# Radio-controlled racing monster truck, 1/10 scale: rolling chassis

**Who needs it**
Club racers on dirt tracks with jumps, in a class that requires solid axles and four-wheel drive. They change gearing to suit the track and batteries between heats. We expect to sell ten a year.

**What it must do**
- Run on 11.1 V for 15 minutes at an average draw of 150 W
- Reach 30 km/h on the flat
- Steer the front wheels 30° each way against 1.6 N m at the steering pivots
- Give each axle at least 40 mm of travel
- Clear the ground by at least 35 mm at ride height
- Land with the wheels spinning without breaking the drive
- Carry a 0.2 kg body shell, supplied separately
- Go to neutral if the radio signal is lost

**Limits**
- 560 mm long, 490 mm wide and 185 mm high, without the shell
- 5.5 kg ready to run, without the shell
- Outdoor use in dust, grit and wet grass

**What it must fit**
- Class tyres: 150 mm diameter, 112 mm wide, for a 72 mm bead
- Wheels on a 12 mm hexagon with an M4 nut
- 540-size motor: two M3 holes 25 mm apart, 13 mm boss, 3.175 mm shaft
- Standard servo: 40 × 20 mm body, holes on 48 × 10 mm, 25-tooth spline

**Service**
- Battery changed without tools
- Motor gearing changed with the frame left together

**Maker**
- A small machine shop with one machinist
- No moulds or press tools, and no carbon-fibre work

The designer's answer:

## What the track does to the truck

At the 5.5 kg limit the truck weighs 54 N. For jumps I take a landing on one axle at five times that weight: 270 N, or 135 N a wheel. I also take the same 270 N sideways on one axle. These are my own load cases, to be checked on the track.

The tyres leave room for a wheelbase of up to 410 mm and a track of up to 378 mm. I choose 358 and 326 mm, which makes the truck 508 mm long and 438 mm wide.

Energy is 150 W × 0.25 h = 37.5 Wh. An 11.1 V, 5 Ah pack holds 55.5 Wh, so a third stays in reserve.

## A frame the pack can sink into

A flat deck is the simplest frame, but it is soft in bending: 84 mm wide and 3 mm thick, it has a second moment of 189 mm⁴. Two plates on edge do better. Even their 12 mm deep strips under the pack give 2 × 3 × 12³ / 12 = 864 mm⁴, before their screw holes. I use two identical 3 mm plates, 78 mm apart. The motor and its plate take 76 mm of that.

A pack laid on the plates' 153 mm high top edge would reach 189 mm, over the limit. Lengthwise behind the motor it would reach to at least 145 mm from the truck's middle, through the rear sway bar. So it lies across the frame in a notch in both plates, tilted 13°, and its straps top out at 166 mm. The notch cuts the top rail, and the strength that's left has still to be worked out.

The plates are phenolic laminate, which the shop can rout. Aluminium spacers, the battery tray and the gearbox tie them together.

Without posts the shell would lie on the battery straps, the highest thing on the frame. Four aluminium posts stand outside the plates' ends instead, clamped under the end spacers' screws, so the plates need no more holes. The shell rests on them at 175 mm, 9 mm above the straps, and their pegs end at 183 mm. At five times its weight it puts 0.2 × 9.81 × 5 / 4 = 2.5 N on each post. The owner drills the shell for the four 5 mm pegs, and four spring clips, not in the model yet, hold it down.

## One motor for two axles

A motor on each axle removes the propeller shafts, but puts 290 g on each unsprung axle and needs two motors. One motor in the frame keeps that mass on the springs. I set it crosswise. This costs a mitre pair to turn the drive lengthwise, but the pinion and spur gear then stand outside the far plate, where an owner can reach them.

The ratio is 68/17 × 39/21 × 38/13 = 21.7. At 2,400 rpm per volt the wheels turn at 2,400 × 11.1 / 21.7 = 1,230 rpm, or 35 km/h unloaded. At 60 A the motor gives 0.24 N m. After four meshes at 97% that is 4.6 N m at the wheels, or 61 N of push, just above the weight limit. The average draw is 13.5 A, against the 25 A I rate the motor for.

## Letting the drive slip on landing

A spinning wheel that stops on landing loads every gear between it and the motor. A friction clutch in the spur gear slips first. A 165 N spring pinches two pads at a mean radius of 15.2 mm; with friction at 0.24, that is 2 × 165 × 0.24 × 0.0152 = 1.2 N m. The motor's peak there is 0.93 N m, so only shocks slip it.

The motor can then put at most 1.2 × 39/21 = 2.2 N m into the gearbox output, and 6.5 N m into one axle if it takes everything. If one axle lands first, the other's spinning wheels bypass the clutch, since the output shaft joins both. A half shaft carries 3.3 N m. On its 4 mm hexagon, taken as a round bar, that is 260 MPa, and the pin hole at its outer end is loaded at least as hard, so the half shafts are 42CrMo4, to be hardened.

Each propeller shaft has two universal joints 94 mm apart and a sliding hexagon. At 30 mm of droop it leans about 19°.

## Keeping a solid axle in line

Parallel links need a cross rod to hold the axle sideways. A 100 mm rod would pull the axle 4.6 mm sideways at 30 mm of droop. Instead, the two upper links converge on the axle at 14° each side. If they take the whole 270 N side load, each carries 270 / (2 sin 14.2°) = 550 N.

The lower links run outside the plates and carry the shocks, 105 mm along their 142 mm length. A 135 N wheel load becomes 188 N in the shock and bends the link by about 5 N m. Its two 2.5 mm walls, 9 mm high, see about 95 MPa at the bolt hole, against a yield point of about 240 MPa for 6061-T6 aluminium. The M4 stud at the axle end is the weak spot: 135 × 17 = 2.3 N m is about 750 MPa on its core, before the thread's notch, so it needs a thicker stud and rod end, then a landing test.

A 1.8 mm wire sway bar at each end resists roll.

## Springs on both sides of the piston

Each shock moves 14.4 mm in and 21.5 mm out. The link and the shock's lean multiply this by 1.4, so an axle moves about 20 mm up and 30 mm down. Springs above and below the piston give 0.43 and 0.19 N/mm. Their net 6.6 N at ride height holds up 4 × 6.6 / 1.4 = 19 N, or 1.9 kg of frame and shell. A rubber bumper ends compression, and the piston's hub ends droop.

Both springs are worked hard. At full bump the main spring carries 15.7 N and reaches about 830 MPa; at full droop the rebound spring reaches about 865 MPa. Their life has to be tested.

## One axle, built twice

At ten trucks a year, a second axle design would cost more programs and set-ups than it saves in metal. Both axles share housing, tubes, carriers and knuckles. In front a servo moves the drag link; at the rear a small plate locks it. The rear carries joints and kingpins it never uses.

With 135 N at the wheel and the link 95 mm inboard, an axle tube sees 12.8 N m. At 14 mm outside and 7 mm inside, that is 51 MPa.

## Steering against 1.6 N m

The servo gives 2.5 N m, and a sprung saver yields at 2 N m to protect its gears. A 20 mm horn working a 25 mm arm turns that into 2 × 25/20 = 2.5 N m at the pivots. A 40° swing of the horn steers about 30°, and lugs stop the knuckles at 32°.

The steering arms are parallel, so both wheels turn alike and the tyres scrub in tight bends. Single universal joints at the kingpins also make wheel speed ripple by about 15% at full lock.

## Making ten a year

Without moulds, every piece comes from stock or powder. Laminate is routed, and the side plates' windows have 1.7 mm corners for a small cutter. Housings, hub carriers and mounts are milled from aluminium. The axle housing's bore for both tubes is cut in one set-up, which keeps the differential bearings in line. Round links, axle tubes and shock bodies are turned. The shell posts are turned, then milled flat on two sides. Gear shafts are turned and hobbed soft, then case hardened and ground. Rims and the spur cover are sintered from PA12 powder.

## Bought parts and wiring

Motor, servo, saver, controller, receiver, pack, tyres, bevel gears, universal joints, rod ends and bearings are bought. The pack has a 60 A fuse. Its leads pass through a grommet in the far plate to the controller under the tray. The controller's 7.4 V regulator feeds the receiver and servo. The servo rides on the axle, so its lead runs over the nose spacers and hangs in a loop for droop.

## Building and servicing

The gearbox, motor, slipper and tray go onto the far plate first, then the end spacers, sway tubes and near plate, with a shell post under each pair of end screws. The axles follow on their links, then shocks, sway arms and wheels. The pack goes in last.

For a new pinion, the owner removes the spur cover and slackens two motor screws through the plate's window. The motor slides 1.2 mm each way, enough for 14 to 20 teeth. Work inside the gearbox means taking the near plate off.

## Check against the brief

- **Running time:** met by calculation, 55.5 Wh against 37.5 Wh.
- **30 km/h:** to be tested; 35 km/h is the unloaded figure.
- **Steering:** met for short efforts, 30.5° one way and 31.4° the other with 2.5 N m at the pivots. Held without a break, the servo's rated 0.8 N m gives only 1.0 N m there. The buyer must say how long the 1.6 N m lasts; holding it takes a servo rated at 1.3 N m.
- **Axle travel:** met, about 50 mm against 40 mm.
- **Ground clearance:** met, 43.5 mm under the lower link mounts against 35 mm.
- **Spinning landings:** to be tested. The slipper limits the motor's torque but not the shock from the other axle's wheels, and its friction has to be set on the bench. What that shock does to the half shafts and their pin holes must be worked out before release.
- **Body shell:** four posts carry it, at 2.5 N each. Whether the springs do isn't shown until the frame is weighed; above 1.7 kg it needs stiffer ones.
- **Loss of signal:** to be tested; the receiver's failsafe sets neutral.
- **Size:** length and width met, 508 × 438 mm, and about 555 × 473 mm at full steering lock, against 560 × 490 mm. Height isn't shown: without the shell's weight the springs lift the pegs from 183 to about 184.5 mm, against 185 mm. If the weighed frame rides higher, the pegs must be shortened.
- **Mass:** met on estimate. I work with 4.5 kg against 5.5 kg. To be weighed.
- **Outdoor use:** to be tested. The bearings' own lips are the axles' only seals. The servo and receiver aren't specified as waterproof, and must be.
- **Standard tyres, wheels, motor and servo:** met, with a 72 mm bead, 12 mm hexagon, motor holes 25 mm apart and servo holes on 48 × 10 mm.
- **Battery change:** no tools needed, with the shell's four clips, two straps and one plug to undo, and the pack to peel off its two fastener pads. Pulled straight, these hold 200 N, so peeling by hand has to be tried.
- **Gearing change:** met, with the frame left together, though the spur cover's two locknuts have to be held from inside it.
- **Shop limits:** no moulds, press tools or carbon fibre. Sintering, hobbing, hardening, anodising and spring coiling need outside firms unless the shop has the plant, and the machinist's hours have to be added up.

The plates are the part I trust least. The tray's screw holes sit only 2.3 mm below the notch, some of the gearbox's and motor plate's come within 1.8 mm of a window, and the shocks pull 12.5 mm outside the plate's face. Their stress there must be calculated, and the windows made smaller or the plates thicker if it's too high, before the first landing tests.

design.py (build123d, millimetres) builds the pieces and their assembly, and ends with product, the parts list, where each made piece names the folder of its shop programs. Its other words: bodies: what moves as one, the first standing still; joins: how the copies of a body hold; joints: a tree, each at 0 in the pose drawn; flexible: thin and springy; stops: copies that meet at the end of a range; loops: pins that close a linkage; couples: gears, screws, belts and cables; rolls: how it runs on the floor; springs: their two ends; cables: drawn only; order: each copy with the way it comes from, and how far; show: about six seconds of the product at work; along: threaded on before the wire is fixed; bends: pressed aside as the other moves; yearly: how many are made in a year; spec: the ratings, loads, sizes and flows of such a product; drives: what moves each axis. Part 1 of 3:

FILE: design.py
"""The nose points to -x."""
from collections import defaultdict
from math import acos, atan, atan2, cos, degrees, dist, hypot, pi, radians, sin, sqrt, tan

from build123d import *

# Wheels
WHEELBASE, TRACK = 358, 326
TYRE_D, TYRE_W, TYRE_SHOULDER, TYRE_BORE = 150, 112, 11, 80
TYRE_WALL, BEAD_D, BEAD_IN, BEAD_OUT = 2, 72, 48.5, 51.5
FOAM_W, FOAM_BORE = 86, 70
RIM_LIP_D, RIM_W, RIM_WALL, RIM_DISH, RIM_WEB = 79, 108, 2, 65, 4
RIM_STEPS = [(35, 52), (34, 41), (32.5, 22), (31, 0)]  # bore radius, and where it ends from the middle
VENT_D, VENT_AT = 2, -32  # lets the tyre breathe
HEX_AF, HEX_L = 12, 6  # the standard 12 mm wheel hexagon
AXLE_X, AXLE_Z = WHEELBASE / 2, TYRE_D / 2

# Frame: (x, z) on the tail half; the nose half is its mirror image
PLATE_T, PLATE_Y = 3, 39
PLATE_OUT = PLATE_Y + PLATE_T
PLATE_EDGE = [(37, 48.5), (79, 100), (197, 128), (197, 149), (148, 149), (135, 162.5), (93, 162.5), (72, 153)]
PLATE_WINDOWS = [
    [(3, 59), (27, 59), (9, 81), (3, 81)],
    [(36, 60), (61, 91), (10, 91)],
    [(41, 99), (68, 99), (76, 109), (41, 109)],
    [(90, 112), (135, 122.5), (123, 138), (85, 129)],
    [(140, 123.5), (179, 133), (179, 140), (147, 140)],
    [(118, 144), (123, 144), (129, 154), (118, 154)],
]
MOTOR_WINDOW = [(-41, 119), (20, 119), (14, 146), (-41, 146)]
FRONT_WINDOW = [(-81, 119), (-49, 119), (-49, 146), (-70, 146)]
WINDOW_R, EDGE_R, SLIPPER_HOLE = 1.7, 4, 9
SPACER_D, SPACER_THREAD = 6, 11
NOSE_SPACERS = [(192, 145), (192, 138)]
POST_BAR, POST_T, POST_PEG, POST_FOOT, POST_SHELF, POST_TOP = 10, 6, 5, 133.5, 175, 183  # the shell rests on the shelf
CLIP_HOLE, CLIP_Z = 1.8, 178  # for the spring clip above the shell
SHOCK_HOLES = [(112.5 - 11 * k, 155.5 - 2 * k) for k in range(4)]
M3_CLEAR, PIVOT_CLEAR, M3_CLOSE, M3_PIN, M2_CLEAR, M4_CLOSE = 3.4, 3.2, 3.1, 3.05, 2.3, 4.1
SUNK_D, SUNK_H = 6.72, 1.86  # the head of an ISO 10642 M3 screw
PITCH = {2: 0.4, 3: 0.5, 4: 0.7}
FINE, LEAD_IN = 0.75, 0.3

# Battery and electronics, about the middle of the pack's underside
PACK_AT, PACK_TILT, PACK_W, PACK_L, PACK_H = (50, 124.8), 13, 45, 144, 36
PAD_T, TRAY_W, TRAY_T, TRAY_POCKET, TRAY_SCREW_X = 2, 38, 6, (33, 54, 4), 13
PAD_L, PAD_Y, STRAP_W, STRAP_T, STRAP_Y = 14, 30, 10, 1, 25.5  # two patches keep the pack from sliding and two straps hold it down
ESC_SIZE, RECEIVER_SIZE, RECEIVER_AT, TAPE_T = (31, 40, 22), (26, 14, 10), (-93, 143), 1
PLUG_SIZE, PLUG_Z = (15.5, 8, 16), 9  # XT60
LEAD_GROMMET_AT, LEAD_GROMMET = (54.5, 104), (20, 10)  # in the far plate's window, round the battery leads

# Motor and gearbox: (x, z) about the output axis, which lies at axle height
MOTOR_D, MOTOR_L, BELL_D, BELL_L, MOTOR_LEAN = 36, 68, 24, 5, 30
MOTOR_PCD, MOTOR_BOSS, MOTOR_SHAFT, MOTOR_FLAT = 25, 13, 3.175, 1.3  # the 540 motor face
MOTOR_PLATE_T, MOTOR_SLOT, MOTOR_SLIDE = 3, 13.2, 1.2  # the motor slides to set the mesh, for pinions of 14 to 20 teeth
MOTOR_KV, MOTOR_AMPS, PEAK_AMPS, VOLTS, MESH_EFFICIENCY = 2400, 25, 60, 11.1, 0.97
MOTOR_Y = PLATE_Y - MOTOR_PLATE_T
SPUR_MODULE, PINION_TEETH, SPUR_TEETH, SPUR_Y, SPUR_W = 0.8, 17, 68, 45.5, 6
BOX_MODULE, TOP_TEETH, LAY_TEETH, BOX_GEAR_Y, BOX_GEAR_W = 1, 21, 39, 22.5, 6
MITRE_TEETH, MITRE_BACK, MITRE_SCREW, MITRE_HUB_D, BACKLASH = 20, 17, 13.8, 13, 0.06
TOP_Z = BOX_MODULE * (TOP_TEETH + LAY_TEETH) / 2
MOTOR_GAP = SPUR_MODULE * (PINION_TEETH + SPUR_TEETH) / 2
MOTOR_AT = (-MOTOR_GAP * sin(radians(MOTOR_LEAN)), TOP_Z + MOTOR_GAP * cos(radians(MOTOR_LEAN)))
MOTOR_PLATE_EDGE = [(-49, 42), (-13, 42), (2, 50), (2, 78), (-49, 78), (-49, 64), (-42.5, 62), (-42.5, 52), (-49, 50)]
MOTOR_PLATE_SCREWS = [(-45, 46), (-45, 68), (-3, 74.5)]
CASE_HALF, CASE_HUMP, CASE_SCREW, CASE_THREAD = 24, 14.5, 19.5, 9
LID_Y, CASE_Y, WALL_Y, GEAR_ROOM_Y, COVER_Y, COVER_T = -26, -14, 16, 22, 29, 6
CASE_SCREWS = [(a * CASE_SCREW, b * CASE_SCREW) for a in (-1, 1) for b in (-1, 1)]
DOWELS = [(13, -20.5), (-15.5, 25.5)]
DOWEL_D, SHOULDER_BORE, LAY_WAY, COVER_BORE, PINION_BORE = 3, 10, 14, 6, 3.2
FOOT_D, LID_WALL, LID_LIP = 8, 2, 1.5  # the lip locates the lid in the chamber
PINION_HUB_D, PINION_HUB_Y, PINION_END_Y, PINION_SCREW_Y = 11, 40, 52, 43
SLIPPER_Y, SLIPPER_D, SLIPPER_T, SLIPPER_HUB, SLIPPER_SPRING_L, TOP_END_Y = 42.5, 36, 2, 9, 11, 72
FRICTION_BORE, FRICTION_T, FRICTION_SUNK, FRICTION_R = 24, 2, 1, 5  # hexagons sunk in the spur; under the spring's 165 N they slip on the plates at 1.2 N m
SLIPPER_END_Y = SPUR_Y + SPUR_W - FRICTION_SUNK + FRICTION_T + SLIPPER_T
GUARD_H, GUARD_WALL, GUARD_PINION_R, GUARD_EARS = 15.5, 1.5, 11, [(-35.5, 20), (35.5, 20)]

# Shafts and joints
SHAFT_D, HEAVY_D, SHAFT_FLAT, DRIVE_HEX, END_PLAY = 5, 8, 2, 4, 0.1
B685, B695, B688, B6800 = (5, 6.9, 11, 5), (5, 7.6, 13, 4), (8, 10.6, 16, 5), (10, 12.9, 19, 5)  # bore, inner ring, outside, width
JOINT_D, JOINT_L, JOINT_FLOOR, JOINT_SCREW = 11, 13, 6, 9.2  # JOINT_L: from the cross to the hub's end
SCREW_PIN_D, SCREW_PIN_HOLE, JOINT_PLAY = 2.5, 2.55, 0.3  # a screw pin goes through each hub and its shaft
SHAFT_END = JOINT_FLOOR + 0.3
OUTPUT_JOINT_X = CASE_HALF + END_PLAY / 2 + JOINT_L
SLIDER_AF, SLIDER_L, SLEEVE_D, SLEEVE_BORE, SLEEVE_L, SLEEVE_HEX_L = 6, 62, 15, 7.5, 62, 14

# Axle, about its own middle: x away from the frame, y along it
BEVEL_MODULE, BEVEL_PINION_TEETH, RING_TEETH, BEVEL_FACE, BEVEL_SHIFT = 0.8, 13, 38, 4.5, 0.35
RING_BACK, RING_PCD, RING_THREAD = 9.5, 24, 3.6
HOUSING_R, HOUSING_HALF, HOUSING_BORE, HOUSING_TOP, FLANGE_PCD, FLANGE_T = 23, 17, 34, 24, 40, 3
FLANGE_SCREWS = [(a * FLANGE_PCD / sqrt(8), b * FLANGE_PCD / sqrt(8)) for a in (-1, 1) for b in (-1, 1)]
CARRIER_D, CARRIER_IN, CARRIER_OUT, CARRIER_FLANGE_D, CARRIER_SCREW = 22, 17, 35, 36, 14.5
PINION_JOINT_X = CARRIER_OUT + JOINT_PLAY + JOINT_L
SIDE_TEETH, SPIDER_TEETH, DIFF_FACE, SIDE_BACK, SIDE_END, CROSS_PIN_D, CROSS_PIN_HOLE = 16, 10, 2.5, 6, 11, 3, 2.97  # the differential, packed with heavy silicone grease
DIFF_D, DIFF_BORE, DIFF_BOTTOM, DIFF_HUB_D, DIFF_FLANGE_D, DIFF_FLANGE_T = 20, 16.6, 9, 12, 29, 1.5
TUBE_D, TUBE_BORE, TUBE_IN, TUBE_END = 14, 7, 15, 84
KINGPIN_Y, STEER_LOCK, SERVO_SWING = 100, 32, 40
HUB_CARRIER_IN, HUB_CARRIER_OUT, HUB_CARRIER_HALF, HUB_CARRIER_TOP, HUB_SCREW_Y = 72, 85, 10, 17, 75.5
EAR_IN, EAR_OUT, EAR_R, KNUCKLE_HALF, KNUCKLE_L, KINGPIN_BUSH_D = 8, 13, 5.5, 10, 38, 4.5
FORK_R, KNUCKLE_R, SHAFT_WAY, KNUCKLE_WAY, BUSH_COLLAR_D = 4.2, 1, 9, 11, 7
WHEEL_HUB_D, DRIVE_PIN_L, DRIVE_PIN_HOLE = 16, 12, 2.1
STOP_SIZE, STOP_AT = (4.5, 5.5), 10.5  # the knuckle's lug lands flat on the flank of the carrier's ear at full lock
TIE_ARM, DRAG_ARM = 37, 25
WEB_Y = TRACK / 2 + TYRE_W / 2 - RIM_DISH - RIM_WEB - KINGPIN_Y
DRIVE_PIN_Y, STUB_STEP, STUB_END = KNUCKLE_L + 3, WEB_Y + 1, WEB_Y + 11  # from the kingpin
MOUNT_T, MOUNT_R, CLAMP_X, CLAMP_TOP, CLAMP_BOTTOM, CLAMP_END, SLIT_W = 8, 10, -11, 9.5, -6.5, -15, 1
CHEEKS_W, CHEEKS_TOP, CHEEKS_ROOF = 15, -17.3, -20.3  # the fork that holds a lower link
TRUSS_TOP, FIN_HALF, SEAT_TOP, TRUSS_SCREWS, BRACKET_SCREWS = 28, 5.5, 34.5, [(2, -9), (2, 9)], [(12, -14), (12, 14)]
BRACKET_X, BRACKET_Y, LOCK_PLATE_END = (6, 58), (-37, 23), 30
SERVO_AT, SERVO_SIZE, SERVO_HOLES, SERVO_OFFSET = (42.5, -7), (20, 40, 32), (10, 48), 10  # the standard servo
BRACKET_TOP = SEAT_TOP + PLATE_T
HORN_L, HORN_T, HORN_Z, SAVER_D, SAVER_SLEEVE, SAVER_L = 20, 4, 21, 15, 9, 15  # the servo saver

# Links: ball centres on the +y side, at the tail (frame) or on the axle
BALL_D, BALL_L, EYE_D, EYE_T, ROD_END_L, SHOCK_END_L = 5.8, 7, 9.5, 3.2, 17, 19  # the usual 5.8 mm pivot ball
ROD_END_HOLE, SHOCK_END_HOLE, STUD_L, LINK_STUD, SHOCK_STUD = 10, 7.5, 9.5, 8, 7  # two diameters of thread in the nylon
BALL_OFF, BALL_NECK, BALL_FLANGE = BALL_L / 2, 4.1, 5.4
STANDOFF_L, STANDOFF_AF, STANDOFF_HEX, STANDOFF_STUD, STANDOFF_PLAIN, STANDOFF_TAP = 9, 8, 4, 10, 2.5, 5.8  # sets a shock out to clear the plate at the axle's full twist
SWAY_AT, SWAY_ARM_L, SWAY_Y = (132, 143), 70, 59
MOUNT_Y = HUB_CARRIER_IN - MOUNT_T / 2
LOWER_FRAME, LOWER_AXLE = Vector(35, PLATE_OUT + BALL_OFF, 53.5), Vector(-4, MOUNT_Y, -26)
UPPER_FRAME, UPPER_AXLE = Vector(65, PLATE_Y - BALL_OFF, 114), Vector(-9, FIN_HALF + BALL_OFF, 37.5)
AXLE_AT = Vector(AXLE_X, 0, AXLE_Z)
SHORT_LINK_L, DROP_X, DROP_Y, BRACE_Y = 58, 6, MOUNT_Y - MOUNT_T / 2 - BALL_OFF, 25.5
DROP_TOP = Vector(SWAY_AT[0] + SWAY_ARM_L, SWAY_Y, SWAY_AT[1])
DROP_AXLE = Vector(DROP_X, DROP_Y, DROP_TOP.Z - AXLE_Z - sqrt(SHORT_LINK_L**2 - (DROP_TOP.X - AXLE_X - DROP_X) ** 2 - (DROP_Y - SWAY_Y) ** 2))
BRACE_IN = Vector(0, BRACE_Y, HOUSING_TOP - BALL_OFF)  # under the truss, so that the brace clears the side plate at full bump
BRACE_OUT = BRACE_IN + (0, SHORT_LINK_L, 0)
TIE_BALL = Vector(TIE_ARM, KINGPIN_Y, EAR_IN - BALL_OFF)
DRAG_BALL = Vector(DRAG_ARM, -KINGPIN_Y, EAR_OUT + BALL_OFF)
HORN_BALL = Vector(SERVO_AT[0] - HORN_L, SERVO_AT[1] - SERVO_OFFSET, HORN_Z - BALL_OFF)
LOWER_L, UPPER_L = (AXLE_AT + LOWER_AXLE - LOWER_FRAME).length, (AXLE_AT + UPPER_AXLE - UPPER_FRAME).length
DRAG_L, LOCK_Z = (DRAG_BALL - HORN_BALL).length, SEAT_TOP - BALL_OFF
LOCK_BALL = Vector(HORN_BALL.X, DRAG_BALL.Y + sqrt(DRAG_L**2 - (DRAG_ARM - HORN_BALL.X) ** 2 - (LOCK_Z - DRAG_BALL.Z) ** 2), LOCK_Z)
ROD_D, LINK_W, LINK_H, LINK_STEP, LINK_SLOT = 6.5, 12, 11, 68, (70, 111)
LINK_WINDOWS, LINK_WINDOW_D = [35 + 12.5 * k for k in range(3)], 4.5
LINK_HOLES, SLOT_W, SLOT_LEAD = [75 + 6 * k for k in range(6)], BALL_L + 0.05, 0.5

# Sway bars
SWAY_BAR_D, SWAY_BAR_FLAT, SWAY_BAR_END, SWAY_SCREW_Y, SWAY_FLAT_Y = 1.8, 0.7, 53, 48, 45.5
SWAY_TUBE_D, SWAY_TUBE_END, SWAY_BUSH_D, SWAY_BUSH_IN = 6, 33, 12, 29
SWAY_BUSH_GROOVE, SWAY_BUSH_NECK = (35, 36), 11
SWAY_BUSH_BORE, BUSH_PRESS = 5.1, 0.08  # the bore closes by the press; the tube's ends are knurled
SWAY_HUB_D, SWAY_HUB_END, SWAY_ROD_D = 8, 63, 4
CLEVIS_D, CLEVIS_W, CLEVIS_FROM, CLEVIS_SLOT, CLEVIS_CHEEK, CLEVIS_END, CLEVIS_R = 12, 11, 46, 59, 65, 75, 2
CABLE_ARM_Y, CABLE_ARM_W, CABLE_EYE, CABLE_EYE_D, CABLE_RECESS = 10.5, 11, (46.5, -2.5), 5.5, (8, 3.4, 1)
CABLE_MOUTH = 3.2  # lets the servo lead in from below
CABLE_ARM_EDGE = [(-5, -7), (8, -7), (12, -3.8), (42, -1), (42, -8), (51, -8), (51, 6), (40, 7.5), (12, 4.2), (8, 6), (-5, 6)]

# Shocks: depths below the top ball. They hold 30-weight silicone oil under a cushion of air
SHOCK_D, SHOCK_CAP_D, SHOCK_EYE_T, RACE_D, RACE_PRESS = 14, 16, 4, 8, 0.03
SHOCK_TOP = Vector(SHOCK_HOLES[0][0], PLATE_OUT + STANDOFF_L + BALL_OFF, SHOCK_HOLES[0][1])  # both sides alike, in the outermost plate hole
SHOCK_FOOT = LOWER_FRAME + (AXLE_AT + LOWER_AXLE - LOWER_FRAME).normalized() * LINK_HOLES[-1]
SHOCK_L = (SHOCK_TOP - SHOCK_FOOT).length
CAP_SEAT, CAP_NECK, CAP_END, BODY_END, NOSE_END, SEAL_CAP_END = 9, 10.5, 14.5, 66.3, 71.3, 72.6
SEAL_CAP_BAND, SEAL_CAP_D = 69, 13
SHOCK_BORE, SHOCK_FLOOR, SEAL_FLOOR, SHOCK_ROD_D, CAP_THREAD, NOSE_THREAD = 11.2, 65.5, 67.6, 3, 13, 10
SEAL_BORE = 5.6  # for two soft O-rings of 50 Shore A, which let the shaft slide freely
EYE_END, CAP_GROOVE_D, NOSE_NECK, NOSE_RELIEF, RUN_OUT, SEAL_CAP_BORE = 5.2, 12, 8.8, 1.3, 1.2, 3.3
SPRING_SEAT, SPRING_POCKET, PISTON_TOP, PISTON_T, PISTON_BORE, PORT_D, PISTON_HUB_D, PISTON_HUB_L = 6, 10.7, 34.4, 2.5, 2.05, 1.4, 5, 7.1
PISTON_RIM, PISTON_SPIGOT = 0.8, 8.8  # the step that seats and centres the rebound spring
BUMPER_D, BUMPER_BORE, BUMPER_L = 9, 2.8, 5  # 85 Shore A
# A spring on each side of the piston, both pressed over the whole stroke: 0.62 N/mm together, and 6.6 N at ride height for the frame and a 0.2 kg shell
SHOCK_SPRING = {"wire": 0.8, "outer": 10.4, "active_coils": 11, "free_length": 50.5, "fitted_length": PISTON_TOP - SPRING_SEAT}
REBOUND_SPRING = {"wire": 0.6, "outer": 10.2, "active_coils": 7.75, "free_length": 45.5, "fitted_length": SHOCK_FLOOR - PISTON_TOP - PISTON_RIM}
SLIPPER_SPRING = {"wire": 1.6, "outer": 9, "active_coils": 3, "free_length": 14, "fitted_length": SLIPPER_SPRING_L}
SHOCK_DROOP = SHOCK_FLOOR - PISTON_TOP - PISTON_T - PISTON_HUB_L
SHOCK_TOUCH = SHOCK_L - SHOCK_END_L - SEAL_CAP_END - BUMPER_L
SHOCK_BUMP = round(SHOCK_TOUCH + 0.45 * BUMPER_L, 1)  # with the bumper squeezed by 45%

X, Y, Z = Vector(1, 0, 0), Vector(0, 1, 0), Vector(0, 0, 1)
UP, DOWN = (Align.CENTER, Align.CENTER, Align.MIN), (Align.CENTER, Align.CENTER, Align.MAX)
CUT = Mode.SUBTRACT


# ---------------------------------------------------------------- features

def at(point, z=Z, x=None):
    return Plane(origin=point, x_dir=x, z_dir=z).location


def section(*corners):
    """The half section of a round piece from its corners (diameter, z); a third number chamfers that corner."""
    points, flat = [], [Vector(c[0] / 2, c[1]) for c in corners]
    for k, corner in enumerate(corners):
        sides = (flat[k - 1], flat[(k + 1) % len(flat)])
        points += [flat[k] + (side - flat[k]).normalized() * corner[2] for side in sides] if len(corner) > 2 else [flat[k]]
    with BuildSketch(Plane.XZ) as sketch:
        with BuildLine():
            Polyline(*points, close=True)
        make_face()
    return sketch.sketch


def shape(points, radius=0, plane=Plane.XY):
    """A closed outline with rounded corners; a third number is that corner's own radius."""
    with BuildSketch(plane) as sketch:
        with BuildLine():
            Polyline(*(p[:2] for p in points), close=True)
        make_face()
        corners = sketch.vertices()
        for x, y, own in (p for p in points if len(p) > 2):
            corners.remove(corners.sort_by_distance((x, y, 0))[0])
            fillet(sketch.vertices().sort_by_distance((x, y, 0))[0], own)
        if radius:
            fillet([sketch.vertices().sort_by_distance(corner)[0] for corner in corners], radius)
    return sketch.sketch


def belt(circles, plane=Plane.XY):
    """The outline drawn taut round circles (x, y, radius), given anticlockwise."""
    normals = [atan2(b[1] - a[1], b[0] - a[0]) - acos((a[2] - b[2]) / dist(a[:2], b[:2])) for a, b in zip(circles, circles[1:] + circles[:1])]
    on = lambda c, t: (c[0] + c[2] * cos(t), c[1] + c[2] * sin(t))
    with BuildSketch(plane) as sketch:
        with BuildLine():
            for k, circle in enumerate(circles):
                start, end = normals[k - 1], normals[k]
                ThreePointArc(on(circle, start), on(circle, start + (end - start) % (2 * pi) / 2), on(circle, end))
                Line(on(circle, end), on(circles[(k + 1) % len(circles)], end))
        make_face()
    return sketch.sketch


def hole(d, depth, mouth, out=Z):
    with Locations(at(mouth, out)):
        Cylinder(d / 2, depth, align=DOWN, mode=CUT)


def seat(d, depth, mouth, out=Z):
    """A bore that something fits, with its lead-in."""
    hole(d, depth, mouth, out)
    with Locations(at(mouth, out)):
        Cone(d / 2 - LEAD_IN, d / 2 + LEAD_IN, 2 * LEAD_IN, align=DOWN, mode=CUT)


def countersunk(mouth):
    """The hole for a countersunk M3 screw in laminate."""
    hole(M3_CLEAR, PLATE_T, mouth)
    with Locations(mouth):
        Cone(1.5, SUNK_D / 2, SUNK_H, align=DOWN, mode=CUT)


def slot_lead_in(start, end, out=Z):
    """Chamfers both edges of a slot that takes a pivot ball."""
    mouth = at((Vector(start) + Vector(end)) / 2, out, Vector(end) - Vector(start))
    with BuildSketch(mouth * Pos(0, 0, 1)) as sketch:
        SlotCenterToCenter(dist(start, end), SLOT_W + 2 * (SLOT_LEAD + 1))
    extrude(sketch.sketch, -SLOT_LEAD - 1.2, taper=45, mode=CUT)


def tapped(d, depth, mouth, out=Z):
    """A blind thread, with its tap drill three pitches deeper."""
    hole(d, depth, mouth, out)
    hole(d - PITCH[d], depth + 3 * PITCH[d], mouth, out)


def cut_box(xs, ys, zs):
    with Locations((sum(xs) / 2, sum(ys) / 2, sum(zs) / 2)):
        Box(*(abs(b - a) for a, b in (xs, ys, zs)), mode=CUT)


def hexagon(af, z, outside=0):
    """A hexagon at height z with two corners on x, or the ring between it and a circle."""
    with BuildSketch(Plane.XY.offset(z)) as sketch:
        if outside:
            Circle(outside / 2)
        RegularPolygon(af / 2, 6, major_radius=False, mode=CUT if outside else Mode.ADD)
    return sketch.sketch


def half_tooth(module, teeth, r, shift=0, play=BACKLASH):
    """Half the angle that a 20 degree involute tooth fills at radius r."""
    involute, pressure = lambda a: tan(a) - a, radians(20)
    base = module * teeth / 2 * cos(pressure)
    return (pi / 2 + 2 * shift * tan(pressure) - play / module) / teeth + involute(pressure) - involute(acos(min(base / r, 1)))


def spur_outline(module, teeth, z):
    """A spur gear at height z, with a tooth on +x."""
    pitch = module * teeth / 2
    root, tip = pitch - 1.25 * module, pitch + module
    low = max(pitch * cos(radians(20)), root + 0.3 * module)
    radii = (low, (low + tip) / 2, tip)
    foot = half_tooth(module, teeth, low) + 0.2 * module / root
    with BuildSketch(Plane.XY.offset(z)) as sketch:
        with BuildLine():
            for k in range(teeth):
                on = lambda r, a: (r * cos(a + 2 * pi * k / teeth), r * sin(a + 2 * pi * k / teeth))
                rise, fall = ([on(r, side * half_tooth(module, teeth, r)) for r in radii] for side in (-1, 1))
                ThreePointArc(*rise)
                ThreePointArc(rise[-1], on(tip, 0), fall[-1])
                ThreePointArc(*fall)
                Line(on(root, -foot), rise[0])
                Polyline(fall[0], on(root, foot), on(root, 2 * pi / teeth - foot))
        make_face()
    return sketch.sketch


def bevel_corners(module, teeth, mate, face, shift=0):
    """A bevel gear's toothed rim as (diameter, z), apex at the origin: toe root, toe tip, heel tip, heel root."""
    cone, length = atan(teeth / mate), module * hypot(teeth, mate) / 2
    spot = lambda k, h: (2 * k * (length * sin(cone) + h * module * cos(cone)), k * (length * cos(cone) - h * module * sin(cone)))
    toe = 1 - face / length
    return [spot(toe, shift - 1.5), spot(toe, shift + 0.95), spot(1, shift + 0.95), spot(1, shift - 1.5)]


def bevel_gaps(module, teeth, mate, shift=0, lead=0):
    """The tooth gaps of a straight bevel gear, the first lead pitches from +x: the back cone's involute, drawn in toward the apex."""
    cone, length = atan(teeth / mate), module * hypot(teeth, mate) / 2
    virtual = teeth / cos(cone)
    pitch = module * virtual / 2
    flank = [(r, pi / virtual - half_tooth(module, virtual, r, shift, 0.1)) for r in (pitch + (shift + h) * module for h in (-1.25, -0.7, -0.3, 0.15, 0.6, 1.1))]
    flat = [(r * cos(a) - pitch, side * r * sin(a)) for side in (1, -1) for r, a in flank[::side]]
    flat.insert(len(flank), ((shift + 1.5) * module, 0))
    heel = [Vector(length * sin(cone) + h * cos(cone), w, length * cos(cone) - h * sin(cone)) for h, w in flat]
    gap = Solid.make_loft([Wire.make_polygon([p * k for p in heel]) for k in (0.55, 1.1)], ruled=True)
    return [gap.rotate(Axis.Z, 360 * (k + lead) / teeth) for k in range(teeth)]


# ---------------------------------------------------------------- frame

PACK = Pos(PACK_AT[0], 0, PACK_AT[1]) * Rot(0, -PACK_TILT, 0)
on_pack = lambda x, y, z: (PACK * Pos(x, y, z)).position
both_ends = lambda points: [(side * x, z) for side in (1, -1) for x, z in points]
lifted = lambda points: [(x, z + AXLE_Z) for x, z in points]
SPACERS = both_ends([(LOWER_FRAME.X, LOWER_FRAME.Z), *NOSE_SPACERS])
TRAY_SCREWS = [(p.X, p.Z) for p in (on_pack(side * TRAY_SCREW_X, 0, -PAD_T - TRAY_T / 2) for side in (-1, 1))]
PLATE_HOLES = {
    PIVOT_CLEAR: SPACERS + both_ends([(UPPER_FRAME.X, UPPER_FRAME.Z)]),
    M4_CLOSE: both_ends(SHOCK_HOLES),
    M3_CLEAR: TRAY_SCREWS + lifted(CASE_SCREWS + MOTOR_PLATE_SCREWS + GUARD_EARS),
    SWAY_HUB_D: both_ends([SWAY_AT]),
    SLIPPER_HOLE: lifted([(0, TOP_Z)]),
}


def make_side_plate():
    notch = [on_pack(side * (PACK_W + 2) / 2, 0, z) for side, z in ((-1, -1), (1, -1), (1, 2 * PACK_H), (-1, 2 * PACK_H))]
    with BuildPart() as plate:
        with BuildSketch():
            add(shape(PLATE_EDGE + [(-x, z) for x, z in PLATE_EDGE[::-1]], EDGE_R))
            for window in [MOTOR_WINDOW, FRONT_WINDOW, *PLATE_WINDOWS, *([(-x, z) for x, z in w[::-1]] for w in PLATE_WINDOWS)]:
                add(shape(window, WINDOW_R), mode=CUT)
            add(shape([(p.X, p.Z) for p in notch], WINDOW_R), mode=CUT)  # the cradle for the battery
            for d, points in PLATE_HOLES.items():
                with Locations(*points):
                    Circle(d / 2, mode=CUT)
        extrude(amount=PLATE_T)
    return plate.part


def make_cross_spacer():
    with BuildPart() as spacer:
        revolve(section((0, -PLATE_Y), (SPACER_D, -PLATE_Y, 0.3), (SPACER_D, PLATE_Y, 0.3), (0, PLATE_Y)))
        for side in (-1, 1):
            tapped(3, SPACER_THREAD, (0, 0, side * PLATE_Y), Z * side)
    return spacer.part


def make_shell_post():
    """Stands outside a side plate, under the screws of two nose spacers; z is the height above the ground."""
    with BuildPart() as post:
        revolve(section((0, POST_FOOT), (POST_BAR, POST_FOOT, 0.5), (POST_BAR, POST_SHELF), (POST_PEG, POST_SHELF), (POST_PEG, POST_TOP, 0.8), (0, POST_TOP)))
        for side in (-1, 1):
            cut_box((-POST_BAR, POST_BAR), (side * POST_T / 2, side * POST_BAR), (POST_FOOT - 1, POST_SHELF + 1))
        for _, z in NOSE_SPACERS:
            hole(PIVOT_CLEAR, POST_T, (0, POST_T / 2, z), Y)
        hole(CLIP_HOLE, POST_T, (0, POST_T / 2, CLIP_Z), Y)
    return post.part


def sleeve(bore, outside, length, edge=0):
    corner = (edge,) if edge else ()
    with BuildPart() as ring:
        revolve(section((bore, 0), (outside, 0, *corner), (outside, length, *corner), (bore, length)))
    return ring.part


def make_standoff():
    """A shock's stud: its shank passes through the plate, and the ball is screwed to its nose."""
    with BuildPart() as stud:
        revolve(section((0, -STANDOFF_STUD), (4, -STANDOFF_STUD, 0.4), (4, 0), (9.4, 0), (9.4, STANDOFF_HEX), (BALL_FLANGE, STANDOFF_L), (0, STANDOFF_L)))
        extrude(hexagon(STANDOFF_AF, 0, 10), STANDOFF_L, mode=CUT)
        tapped(3, STANDOFF_TAP, (0, 0, STANDOFF_L))
    return stud.part


def make_battery_tray():
    with BuildPart() as tray:
        Box(TRAY_W, 2 * PLATE_Y, TRAY_T, align=UP)
        fillet(tray.edges().filter_by(Axis.Z), 1.5)
        with BuildSketch():
            RectangleRounded(*TRAY_POCKET[:2], 3.5)
        extrude(amount=TRAY_POCKET[2], mode=CUT)
        for a in (-1, 1):
            for b in (-1, 1):
                tapped(3, 8, (a * TRAY_SCREW_X, b * PLATE_Y, TRAY_T / 2), Y * b)
    return tray.part


# ---------------------------------------------------------------- gearbox: z of the flat pieces is -y of the truck, z of the round ones +y

def case_outline(y):
    corner = CASE_HALF - CASE_SCREW
    return belt([(-CASE_SCREW, -CASE_SCREW, corner), (CASE_SCREW, -CASE_SCREW, corner), (CASE_SCREW, CASE_SCREW, corner), (0, TOP_Z, CASE_HUMP), (-CASE_SCREW, CASE_SCREW, corner)], Plane.XY.offset(-y))


def chamber_outline(y, inset=0):
    half = [(12, -20), (18.5, -12), (18.5, 12), (12, 18), (12, 34), (5, 41.5)]
    with BuildSketch(Plane.XY.offset(-y)) as sketch:
        add(shape(half + [(-x, z) for x, z in half[::-1]], 5))
        if inset:
            offset(amount=-inset)
    return sketch.sketch


def feet(z):
    with BuildSketch(Plane.XY.offset(z)) as sketch:
        with Locations(*CASE_SCREWS):
            Circle(FOOT_D / 2)
    return sketch.sketch


def make_gear_case():
    with BuildPart() as case:
        extrude(case_outline(COVER_Y), COVER_Y - CASE_Y, dir=Z)
        extrude(chamber_outline(WALL_Y), WALL_Y - CASE_Y, dir=Z, mode=CUT)
        for z, teeth, size, way in ((0, LAY_TEETH, B688, LAY_WAY), (TOP_Z, TOP_TEETH, B695, SHOULDER_BORE)):
            hole(BOX_MODULE * (teeth + 2) + 1.6, COVER_Y - GEAR_ROOM_Y, (0, z, -COVER_Y), -Z)
            seat(size[2], size[3], (0, z, -GEAR_ROOM_Y), -Z)
            hole(way, GEAR_ROOM_Y - WALL_Y, (0, z, -GEAR_ROOM_Y), -Z)
        for side in (-1, 1):
            seat(B695[2], B695[3], (side * CASE_HALF, 0, 0), X * side)
            hole(SHOULDER_BORE, 8, (side * CASE_HALF, 0, 0), X * side)
        for x, z in CASE_SCREWS:
            tapped(3, CASE_THREAD, (x, z, -CASE_Y), Z)
            tapped(3, CASE_THREAD, (x, z, -COVER_Y), -Z)
        for x, z in DOWELS:
            hole(DOWEL_D, 4.5, (x, z, -COVER_Y), -Z)
        hole(4, 6, (0, -CASE_HALF, -MITRE_SCREW), -Y)  # grease plug, and the way in for the mitre gear's pin
    return case.part


def make_gear_lid():
    with BuildPart() as lid:
        extrude(case_outline(CASE_Y), CASE_Y - LID_Y, dir=Z)
        extrude(feet(PLATE_Y), PLATE_Y + LID_Y, dir=-Z)
        extrude(chamber_outline(CASE_Y, 0.05), LID_LIP, dir=-Z)
        chamfer(lid.edges().group_by(Axis.Z)[0], LEAD_IN)
        extrude(chamber_outline(CASE_Y + LID_LIP, LID_LIP), CASE_Y + LID_LIP - LID_Y - LID_WALL, dir=Z, mode=CUT)
        with Locations(*CASE_SCREWS):
            Hole(M3_CLEAR / 2, 2 * PLATE_Y)
    return lid.part


def make_gear_cover():
    with BuildPart() as cover:
        extrude(case_outline(COVER_Y), COVER_T, dir=-Z)
        extrude(feet(-PLATE_Y), PLATE_Y - COVER_Y - COVER_T, dir=Z)
        for z in (0, TOP_Z):
            seat(B695[2], B695[3], (0, z, -COVER_Y))
            hole(SHOULDER_BORE, B695[3] + 0.8, (0, z, -COVER_Y))
        hole(COVER_BORE, COVER_T, (0, TOP_Z, -COVER_Y))
        with Locations(*CASE_SCREWS):
            Hole(M3_CLEAR / 2, 2 * PLATE_Y)
        for x, z in DOWELS:
            seat(DOWEL_D + 0.05, COVER_T, (x, z, -COVER_Y))
    return cover.part


MOTOR_HOLES = [(side * MOTOR_PCD / 2 * cos(radians(MOTOR_LEAN)), side * MOTOR_PCD / 2 * sin(radians(MOTOR_LEAN))) for side in (-1, 1)]
MOTOR_SCREWS = [(MOTOR_AT[0] + x, MOTOR_AT[1] + z) for x, z in MOTOR_HOLES]


def make_motor_plate():
    with BuildPart() as plate:
        with BuildSketch():
            add(shape(MOTOR_PLATE_EDGE, 3))
            for width, points in ((MOTOR_SLOT, [MOTOR_AT]), (PIVOT_CLEAR, MOTOR_SCREWS)):
                with Locations(*points):
                    SlotCenterToCenter(2 * MOTOR_SLIDE, width, rotation=90 + MOTOR_LEAN, mode=CUT)
            with Locations(*MOTOR_PLATE_SCREWS):
                Circle(3 / 2, mode=CUT)
        extrude(amount=MOTOR_PLATE_T)
    return plate.part


def make_spur_cover():
    room = lambda more, z: belt([(0, TOP_Z, SPUR_MODULE * (SPUR_TEETH + 2) / 2 + 1 + more), (*MOTOR_AT, GUARD_PINION_R + more)], Plane.XY.offset(z))
    with BuildPart() as cover:
        extrude(room(GUARD_WALL, 0), GUARD_H, dir=-Z)
        fillet(cover.edges().group_by(Axis.Z)[0], 1.5)
        extrude(belt([(*ear, 4) for ear in GUARD_EARS]), 2, dir=-Z)
        extrude(room(0, 0), GUARD_H - GUARD_WALL, dir=-Z, mode=CUT)
        hole(12, GUARD_H, (0, TOP_Z, 0))
        with Locations(*GUARD_EARS):
            Hole(M3_CLEAR / 2)
    return cover.part


def make_motor_pinion():
    with BuildPart() as pinion:
        revolve(section((0, PINION_HUB_Y), (PINION_HUB_D, PINION_HUB_Y, 0.3), (PINION_HUB_D, SPUR_Y - 0.5), (0, SPUR_Y - 0.5)))
        extrude(spur_outline(SPUR_MODULE, PINION_TEETH, SPUR_Y - 0.5), PINION_END_Y - SPUR_Y + 0.5, dir=Z)
        hole(PINION_BORE, PINION_END_Y - PINION_HUB_Y, (0, 0, PINION_END_Y))
        hole(3, PINION_HUB_D / 2, (PINION_HUB_D / 2, 0, PINION_SCREW_Y), X)
    return pinion.part


def pad_outline(play, z):
    with BuildSketch(Plane.XY.offset(z)) as sketch:
        RegularPolygon(SLIPPER_D / 2 + play, 6, major_radius=False)
        fillet(sketch.vertices(), FRICTION_R)
    return sketch.sketch


def make_spur_gear():
    with BuildPart() as spur:
        extrude(spur_outline(SPUR_MODULE, SPUR_TEETH, 0), SPUR_W, dir=Z)
        Hole(SLIPPER_HUB / 2)
        for z in (0, SPUR_W - FRICTION_SUNK):
            extrude(pad_outline(0.05, z), FRICTION_SUNK, dir=Z, mode=CUT)
    return spur.part


def make_slipper_plate():
    pilot, top = SLIPPER_T + 0.6, SLIPPER_T + FRICTION_T - FRICTION_SUNK + SPUR_W / 2 - 0.5
    with BuildPart() as plate:
        revolve(section((0, 0), (SLIPPER_D, 0, 0.3), (SLIPPER_D, SLIPPER_T), (FRICTION_BORE - 0.2, SLIPPER_T), (FRICTION_BORE - 0.2, pilot),
                        (SLIPPER_HUB - 0.08, pilot), (SLIPPER_HUB - 0.08, top, 0.3), (0, top)))
        Box(2 * SHAFT_FLAT + 0.05, SHAFT_D + 0.05, top, align=UP, mode=CUT)
    return plate.part


def make_slipper_pad():
    with BuildPart() as pad:
        extrude(pad_outline(0, 0), FRICTION_T, dir=Z)
        Hole(FRICTION_BORE / 2)
    return pad.part


def coil(spring):
    return sleeve(spring["outer"] - 2 * spring["wire"], spring["outer"], spring["fitted_length"])


def make_slipper_spring():
    return coil(SLIPPER_SPRING)


FLATS_END = SLIPPER_END_Y + 1
GEAR_COLLAR = [(7, GEAR_ROOM_Y), (7, COVER_Y - END_PLAY), (SHAFT_D, COVER_Y - END_PLAY)]


def make_top_shaft():
    start = GEAR_ROOM_Y - B695[3]
    with BuildPart() as shaft:
        revolve(section((0, start), (SHAFT_D, start, 0.3), (SHAFT_D, GEAR_ROOM_Y), *GEAR_COLLAR, (SHAFT_D, FLATS_END, 0.3), (4, FLATS_END), (4, TOP_END_Y, 0.5), (0, TOP_END_Y)))
        extrude(spur_outline(BOX_MODULE, TOP_TEETH, BOX_GEAR_Y), BOX_GEAR_W, dir=Z)
        for side in (-1, 1):
            cut_box((side * SHAFT_FLAT, side * 3), (-3, 3), (SLIPPER_Y, FLATS_END))
    return shaft.part


def pin_hole(z, d=SCREW_PIN_HOLE):
    hole(d, HEAVY_D, (HEAVY_D / 2, 0, z), X)


MITRE_SEAT = 8  # where the mitre gear's bore begins


def make_layshaft():
    end = COVER_Y + B695[3]
    with BuildPart() as shaft:
        revolve(section((0, MITRE_SEAT), (HEAVY_D, MITRE_SEAT, 0.3), (HEAVY_D, GEAR_ROOM_Y), (10, GEAR_ROOM_Y), (10, BOX_GEAR_Y), (7, BOX_GEAR_Y), *GEAR_COLLAR[1:], (SHAFT_D, end, 0.3), (0, end)))
        extrude(spur_outline(BOX_MODULE, LAY_TEETH, BOX_GEAR_Y), BOX_GEAR_W, dir=Z)
        pin_hole(MITRE_SCREW)
    return shaft.part


OUTPUT_END, OUTPUT_SHOULDER, OUTPUT_COLLAR = OUTPUT_JOINT_X - SHAFT_END, CASE_HALF - B695[3] - END_PLAY, (9.5, MITRE_BACK + 1.2)


def make_output_shaft():
    end = [(0, OUTPUT_END), (SHAFT_D, OUTPUT_END, 0.3), (SHAFT_D, OUTPUT_SHOULDER), (7, OUTPUT_SHOULDER)]
    with BuildPart() as shaft:
        revolve(section(*((c[0], -c[1], *c[2:]) for c in end), (7, MITRE_SEAT - 1), (HEAVY_D, MITRE_SEAT), (HEAVY_D, MITRE_BACK),
                        (OUTPUT_COLLAR[0], MITRE_BACK), OUTPUT_COLLAR, (7, OUTPUT_COLLAR[1]), *end[::-1]))
        for z in (JOINT_SCREW - OUTPUT_JOINT_X, MITRE_SCREW, OUTPUT_JOINT_X - JOINT_SCREW):
            pin_hole(z)
    return shaft.part


SLEEVE_START, SLEEVE_FLAT, SLEEVE_MOUTH = JOINT_FLOOR + 0.2, 7, 8.2


def make_propeller_sleeve():
    floor = JOINT_L - 0.5
    with BuildPart() as tube:
        revolve(section((JOINT_D + 0.04, SLEEVE_START, 0.3), (SLEEVE_D, SLEEVE_START, 0.3), (SLEEVE_D, 14), (10, 19), (10, SLEEVE_L, 0.4), (0, SLEEVE_L),
                        (0, SLEEVE_L - SLEEVE_HEX_L), (SLEEVE_BORE, SLEEVE_L - SLEEVE_HEX_L), (SLEEVE_BORE, floor), (JOINT_D + 0.04, floor)))
        extrude(hexagon(SLIDER_AF + 0.08, SLEEVE_L), -SLEEVE_HEX_L, mode=CUT)
        with Locations((0, 0, SLEEVE_L)):
            Cone(0, SLEEVE_MOUTH / 2, SLEEVE_MOUTH / 2, align=DOWN, mode=CUT)
        cut_box((SLEEVE_FLAT, 8), (-8, 8), (0, 19))
        hole(M3_PIN, 3, (SLEEVE_FLAT, 0, JOINT_SCREW), X)
    return tube.part


def make_propeller_shaft():
    with BuildPart() as shaft:
        revolve(section((0, SHAFT_END), (SHAFT_D, SHAFT_END, 0.3), (SHAFT_D, JOINT_L), (7, JOINT_L), (7, SLIDER_L, 0.8), (0, SLIDER_L)))
        extrude(hexagon(SLIDER_AF, JOINT_L, 8), SLIDER_L, mode=CUT)
        pin_hole(JOINT_SCREW)
    return shaft.part


# ---------------------------------------------------------------- axles: inside

def make_axle_housing():
    face = -HOUSING_R
    with BuildPart() as housing:
        extrude(belt([(face + 2, -17, 2), (0, 0, HOUSING_R), (11, HOUSING_TOP - 2, 2), (-14, HOUSING_TOP - 2, 2), (face + 2, 17, 2)], Plane.XZ), HOUSING_HALF, both=True)
        seat(CARRIER_D, 11, (face, 0, 0), -X)
        for side in (-1, 1):
            seat(HOUSING_BORE, HOUSING_HALF, (0, side * HOUSING_HALF, 0), Y * side)
            tapped(3, 8, (face, 0, side * CARRIER_SCREW), -X)
            for x, z in FLANGE_SCREWS:
                tapped(3, 8, (x, side * HOUSING_HALF, z), Y * side)
        for x, y in TRUSS_SCREWS:
            hole(3, 9, (x, y, HOUSING_TOP))
    return housing.part


def make_axle_tube():
    flange, floor = HOUSING_HALF + FLANGE_T, TUBE_IN + B6800[3]
    with BuildPart() as tube:
        revolve(section((B6800[2], TUBE_IN, 0.3), (HOUSING_BORE - 0.03, TUBE_IN, 0.3), (HOUSING_BORE - 0.03, HOUSING_HALF), (2 * HOUSING_R, HOUSING_HALF), (2 * HOUSING_R, flange, 0.5),
                        (28, flange), (26, flange + 4), (TUBE_D - 0.03, 40), (TUBE_D - 0.03, TUBE_END, 0.3), (B685[2], TUBE_END, 0.2), (B685[2], TUBE_END - B685[3]),
                        (8.5, TUBE_END - B685[3]), (8.5, TUBE_END - B685[3] - 1), (TUBE_BORE, TUBE_END - B685[3] - 1), (TUBE_BORE, floor + 1), (16, floor + 1), (16, floor), (B6800[2], floor)))
        for x, y in FLANGE_SCREWS:
            hole(M3_CLEAR, FLANGE_T, (x, y, flange))
        hole(3, TUBE_D / 2, (TUBE_D / 2, 0, MOUNT_Y), X)
        hole(3, TUBE_D, (TUBE_D / 2, 0, HUB_SCREW_Y), X)
    return tube.part


def make_pinion_carrier():
    flange, head, tail = HOUSING_R + FLANGE_T, CARRIER_IN + B6800[3], CARRIER_OUT - B695[3]
    with BuildPart() as carrier:
        revolve(section((B6800[2], CARRIER_IN, 0.3), (CARRIER_D - 0.03, CARRIER_IN, 0.3), (CARRIER_D - 0.03, HOUSING_R), (CARRIER_FLANGE_D, HOUSING_R), (CARRIER_FLANGE_D, flange, 0.4),
                        (16, flange), (16, CARRIER_OUT, 0.3), (B695[2], CARRIER_OUT, 0.3), (B695[2], tail), (SHOULDER_BORE, tail), (SHOULDER_BORE, head + 1), (16, head + 1), (16, head), (B6800[2], head)))
        for side in (-1, 1):
            hole(M3_CLEAR, FLANGE_T, (side * CARRIER_SCREW, 0, flange))
    return carrier.part


RING_SCREWS = [(RING_PCD / 2 * cos(k * pi / 3), RING_PCD / 2 * sin(k * pi / 3)) for k in range(6)]
DIFF_FLOOR, DIFF_SHOULDER, DIFF_END, DIFF_WAY = SIDE_BACK + END_PLAY, TUBE_IN - END_PLAY, TUBE_IN + B6800[3], SHAFT_D + 0.1
DIFF_JOINT, DIFF_TOP, SIDE_ROOM = RING_BACK + DIFF_FLANGE_T, RING_BACK + 2 * DIFF_FLANGE_T, SIDE_END + 0.2


def differential_end(side):
    """Corners from the hub round the bearing's journal to the face that a side gear bears on."""
    corners = [(DIFF_HUB_D, DIFF_SHOULDER, 0.2), (B6800[0], DIFF_SHOULDER), (B6800[0], DIFF_END, 0.3), (DIFF_WAY, DIFF_END, 0.5), (DIFF_WAY, SIDE_ROOM), (HEAVY_D, SIDE_ROOM), (HEAVY_D, DIFF_FLOOR, 0.3)]
    return [(c[0], side * c[1], *c[2:]) for c in corners]


def make_differential_case():
    body = DIFF_D - 0.03
    with BuildPart() as case:
        revolve(section(*differential_end(-1), (DIFF_BORE, -DIFF_FLOOR), (DIFF_BORE, DIFF_JOINT, 0.3), (DIFF_FLANGE_D, DIFF_JOINT), (DIFF_FLANGE_D, RING_BACK),
                        (body, RING_BACK), (body, -DIFF_BOTTOM, 0.5), (DIFF_HUB_D, -DIFF_BOTTOM)))
        hole(CROSS_PIN_HOLE, DIFF_D, (0, DIFF_D / 2, 0), Y)
        for x, y in RING_SCREWS:
            hole(M2_CLEAR, DIFF_FLANGE_T, (x, y, DIFF_JOINT))
    return case.part


def make_differential_lid():
    plug = DIFF_BORE - 0.03
    with BuildPart() as lid:
        revolve(section(*differential_end(1), (plug, DIFF_FLOOR, 0.3), (plug, DIFF_JOINT), (DIFF_FLANGE_D, DIFF_JOINT), (DIFF_FLANGE_D, DIFF_TOP, 0.2), (DIFF_HUB_D, DIFF_TOP)))
        for x, y in RING_SCREWS:
            hole(M2_CLEAR, DIFF_FLANGE_T, (x, y, DIFF_TOP))
    return lid.part


HALF_SHAFT_IN, HALF_SHAFT_OUT, HALF_SHAFT_HEX = 3.5, KINGPIN_Y - SHAFT_END, SIDE_END + 0.5


def make_half_shaft():
    with BuildPart() as shaft:
        revolve(section((0, HALF_SHAFT_IN), (SHAFT_D, HALF_SHAFT_IN, 0.8), (SHAFT_D, HALF_SHAFT_OUT, 0.3), (0, HALF_SHAFT_OUT)))
        extrude(hexagon(DRIVE_HEX, 0, 6), HALF_SHAFT_HEX, mode=CUT)
        pin_hole(KINGPIN_Y - JOINT_SCREW)
    return shaft.part


STUB_SHOULDER, STUB_SEAT_END = JOINT_L + B695[3], WEB_Y - 1


def make_stub_axle():
    with BuildPart() as stub:
        revolve(section((0, SHAFT_END), (SHAFT_D, SHAFT_END, 0.3), (SHAFT_D, STUB_SHOULDER), (HEAVY_D, STUB_SHOULDER, 0.5), (HEAVY_D, STUB_SEAT_END, 0.3),
                        (SHAFT_D, STUB_SEAT_END), (SHAFT_D, STUB_STEP, 0.3), (4, STUB_STEP), (4, STUB_END, 0.5), (0, STUB_END)))
        pin_hole(JOINT_SCREW)
        pin_hole(DRIVE_PIN_Y, DRIVE_PIN_HOLE)
    return stub.part


EAR_GAP, EAR_TIP = EAR_OUT + END_PLAY, KINGPIN_Y + EAR_R
FORK_SIDE = [(HUB_CARRIER_OUT, EAR_GAP, FORK_R), (EAR_TIP - 1.5, EAR_GAP), (EAR_TIP + 1.5, EAR_GAP + 1.5), (EAR_TIP + 6, EAR_GAP + 1.5)]  # flared at its mouth


def make_hub_carrier():
    half = HUB_CARRIER_HALF
    with BuildPart() as carrier:
        extrude(belt([(1 - half, HUB_CARRIER_IN + 1, 1), (half - 1, HUB_CARRIER_IN + 1, 1), (half - 1, HUB_CARRIER_OUT, 1), (0, KINGPIN_Y, EAR_R), (1 - half, HUB_CARRIER_OUT, 1)]), HUB_CARRIER_TOP, both=True)
        extrude(shape([(c[0], -c[1], *c[2:]) for c in FORK_SIDE] + FORK_SIDE[::-1], 0, Plane.YZ), half, both=True, mode=CUT)
        seat(TUBE_D, TUBE_END - HUB_CARRIER_IN, (0, HUB_CARRIER_IN, 0), -Y)
        hole(SHAFT_WAY, HUB_CARRIER_OUT - HUB_CARRIER_IN, (0, HUB_CARRIER_IN, 0), -Y)
        hole(M3_CLOSE, 2 * half, (half, HUB_SCREW_Y, 0), X)
        hole(KINGPIN_BUSH_D, 2 * HUB_CARRIER_TOP, (0, KINGPIN_Y, HUB_CARRIER_TOP))
        for side in (-1, 1):
            tapped(3, 6, (0, BRACE_OUT.Y, side * HUB_CARRIER_TOP), Z * side)
    return carrier.part


KNUCKLE_BLOCK = 19
EAR_FOOT = (HUB_CARRIER_HALF - 1, HUB_CARRIER_OUT - KINGPIN_Y)
EAR_FLANK = degrees(atan2(*EAR_FOOT[::-1]) + acos((EAR_R - 1) / hypot(*EAR_FOOT)))


def knuckle(hand):
    half = KNUCKLE_HALF
    with BuildPart() as part:
        extrude(belt([(0, 0, 6), (half - 1, JOINT_L - 1, 1), (half - 1, KNUCKLE_L - 1, 1), (1 - half, KNUCKLE_L - 1, 1), (1 - half, JOINT_L - 1, 1)]), EAR_OUT, both=True)
        cut_box((-half, half), (KNUCKLE_BLOCK, KNUCKLE_L), (-EAR_OUT, EAR_OUT))
        with BuildSketch(Plane.XY.offset(EAR_IN)) as top:
            add(belt([(0, 0, 6), (TIE_ARM, 0, 4)]))
            add(belt([(0, 0, 6), (half - 1, JOINT_L - 1, 1), (1 - half, JOINT_L - 1, 1)]))
            fillet(top.vertices().sort_by_distance((half, 6, 0))[0], FORK_R)
        extrude(amount=EAR_OUT - EAR_IN)
        extrude(shape([(-10, -EAR_IN), (JOINT_L, -EAR_IN), (JOINT_L, EAR_IN), (-10, EAR_IN)], KNUCKLE_R, Plane.YZ), half, both=True, mode=CUT)
        with Locations(at((0, KNUCKLE_BLOCK, 0), Y)):
            Cylinder(half - 0.5, KNUCKLE_L - KNUCKLE_BLOCK, align=UP)
        with BuildSketch(Pos(0, 0, EAR_OUT) * Rot(0, 0, EAR_FLANK + STEER_LOCK)):
            with Locations((EAR_R + STOP_SIZE[0] / 2, -STOP_AT)):
                RectangleRounded(*STOP_SIZE, 0.5)
        extrude(amount=HUB_CARRIER_TOP - EAR_OUT)
        seat(B688[2], B688[3], (0, KNUCKLE_L, 0), Y)
        seat(B695[2], B695[3], (0, JOINT_L, 0), -Y)
        hole(KNUCKLE_WAY, KNUCKLE_L - JOINT_L, (0, KNUCKLE_L, 0), Y)
        with Locations((0, 0), (DRAG_ARM, 0), (TIE_ARM, 0)):
            Hole(3 / 2)
        if hand < 0:
            mirror(about=Plane.XZ, mode=Mode.REPLACE)
    return part.part


def make_knuckle():
    return knuckle(1)


def make_mirrored_knuckle():
    return knuckle(-1)

BUSH_L = HUB_CARRIER_TOP - EAR_OUT + END_PLAY


def make_kingpin_bush():
    with BuildPart() as bush:
        revolve(section((M3_CLOSE, 0), (KINGPIN_BUSH_D - 0.05, 0, 0.2), (KINGPIN_BUSH_D - 0.05, BUSH_L), (BUSH_COLLAR_D, BUSH_L), (BUSH_COLLAR_D, BUSH_L + 1, 0.2), (M3_CLOSE, BUSH_L + 1)))
    return bush.part


MOUNT_BACK, MOUNT_BOTTOM, MOUNT_TOP = LOWER_AXLE.X - 5.5, LOWER_AXLE.Z - 5.5, 17
MOUNT_EDGE = [(MOUNT_BACK, MOUNT_BOTTOM, 5), (1.5, MOUNT_BOTTOM), (MOUNT_R, -7), (MOUNT_R, MOUNT_TOP), (2.5, MOUNT_TOP), (-2.5, CLAMP_TOP),
              (CLAMP_END, CLAMP_TOP, 1), (CLAMP_END, CLAMP_BOTTOM, 1), (MOUNT_BACK, CLAMP_BOTTOM)]
CHEEKS_MOUTH = [(x, MOUNT_BOTTOM, 0) for x in (CLAMP_END, MOUNT_R)]
CHEEK_FACE = [(MOUNT_R + 4, SLOT_W / 2), (LOWER_AXLE.X - 3, SLOT_W / 2), (CLAMP_END, SLOT_W / 2 + 3.5)]  # flared toward the link, which swings as the axle twists
CHEEKS_GAP = CHEEK_FACE + [(x, -z) for x, z in CHEEK_FACE[::-1]]


def make_link_mount():
    """A slit clamp on the axle tube, with a fork for the lower link and a lug for the drop link."""
    with BuildPart() as mount:
        extrude(shape(MOUNT_EDGE, 3.5), CHEEKS_W / 2, both=True)
        for side in (-1, 1):
            cut_box((CLAMP_END, MOUNT_R), (CHEEKS_TOP, MOUNT_TOP), (side * MOUNT_T / 2, side * CHEEKS_W / 2))
        extrude(shape(CHEEKS_GAP, 0, Plane.XZ.offset(-CHEEKS_ROOF)), CHEEKS_ROOF - MOUNT_BOTTOM, dir=-Y, mode=CUT)
        slot_lead_in(*CHEEKS_MOUTH, -Y)
        for side in (-1, 1):
            seat(TUBE_D, MOUNT_T, (0, 0, side * MOUNT_T / 2), Z * side)
        hole(M3_CLOSE, CHEEKS_W, (LOWER_AXLE.X, LOWER_AXLE.Z, CHEEKS_W / 2))
        hole(3, MOUNT_T, (DROP_X, DROP_AXLE.Z, MOUNT_T / 2))
        hole(M3_CLOSE, MOUNT_R, (MOUNT_R, 0, 0), X)
        hole(M3_CLEAR, CLAMP_TOP, (CLAMP_X, CLAMP_TOP, 0), Y)
        hole(3, MOUNT_R, (CLAMP_X, 0, 0), Y)
        cut_box((CLAMP_END, 0), (-SLIT_W / 2, SLIT_W / 2), (-MOUNT_T, MOUNT_T))
    return mount.part


def make_truss():
    half = [(16, 19), (4, BRACE_Y + 4.5), (-5, BRACE_Y + 4.5), (-14, 8)]
    with BuildPart() as truss:
        extrude(shape(half + [(x, -y) for x, y in half[::-1]], 3, Plane.XY.offset(HOUSING_TOP)), TRUSS_TOP - HOUSING_TOP, dir=Z)
        with BuildSketch(Plane.XY.offset(TRUSS_TOP)):
            with Locations((UPPER_AXLE.X, 0)):
                RectangleRounded(9, 2 * FIN_HALF, 1)
        extrude(amount=UPPER_AXLE.Z + 4.5 - TRUSS_TOP)
        with BuildSketch(Plane.XY.offset(TRUSS_TOP)):
            with Locations((BRACKET_SCREWS[0][0], 0)):
                SlotCenterToCenter(2 * BRACKET_SCREWS[1][1], 7.5, rotation=90)
        extrude(amount=SEAT_TOP - TRUSS_TOP)
        hole(PIVOT_CLEAR, 2 * FIN_HALF, (UPPER_AXLE.X, FIN_HALF, UPPER_AXLE.Z), Y)
        for d, points in ((M3_CLEAR, TRUSS_SCREWS), (3, [(0, -BRACE_Y), (0, BRACE_Y)])):
            for x, y in points:
                hole(d, TRUSS_TOP - HOUSING_TOP, (x, y, TRUSS_TOP))
        for x, y in BRACKET_SCREWS:
            hole(3, SEAT_TOP - HOUSING_TOP, (x, y, SEAT_TOP))
    return truss.part


SERVO_SCREWS = [(SERVO_AT[0] + a * SERVO_HOLES[0] / 2, SERVO_AT[1] + b * SERVO_HOLES[1] / 2) for a in (-1, 1) for b in (-1, 1)]


def deck_outline(end):
    return shape([(BRACKET_X[0], BRACKET_Y[0]), (end, BRACKET_Y[0]), (end, BRACKET_Y[1]), (BRACKET_X[0], BRACKET_Y[1])], 2)


def make_servo_bracket():
    with BuildPart() as bracket:
        with BuildSketch():
            add(deck_outline(BRACKET_X[1]))
            with Locations(SERVO_AT):
                RectangleRounded(SERVO_SIZE[0] + 0.6, SERVO_SIZE[1] + 0.6, WINDOW_R, mode=CUT)
            with Locations((HORN_BALL.X, 2)):
                RectangleRounded(10, 24, 3, mode=CUT)
            with Locations(*SERVO_SCREWS):
                Circle(M3_CLEAR / 2, mode=CUT)
        extrude(amount=PLATE_T)
        for x, y in BRACKET_SCREWS:
            countersunk((x, y, PLATE_T))
    return bracket.part
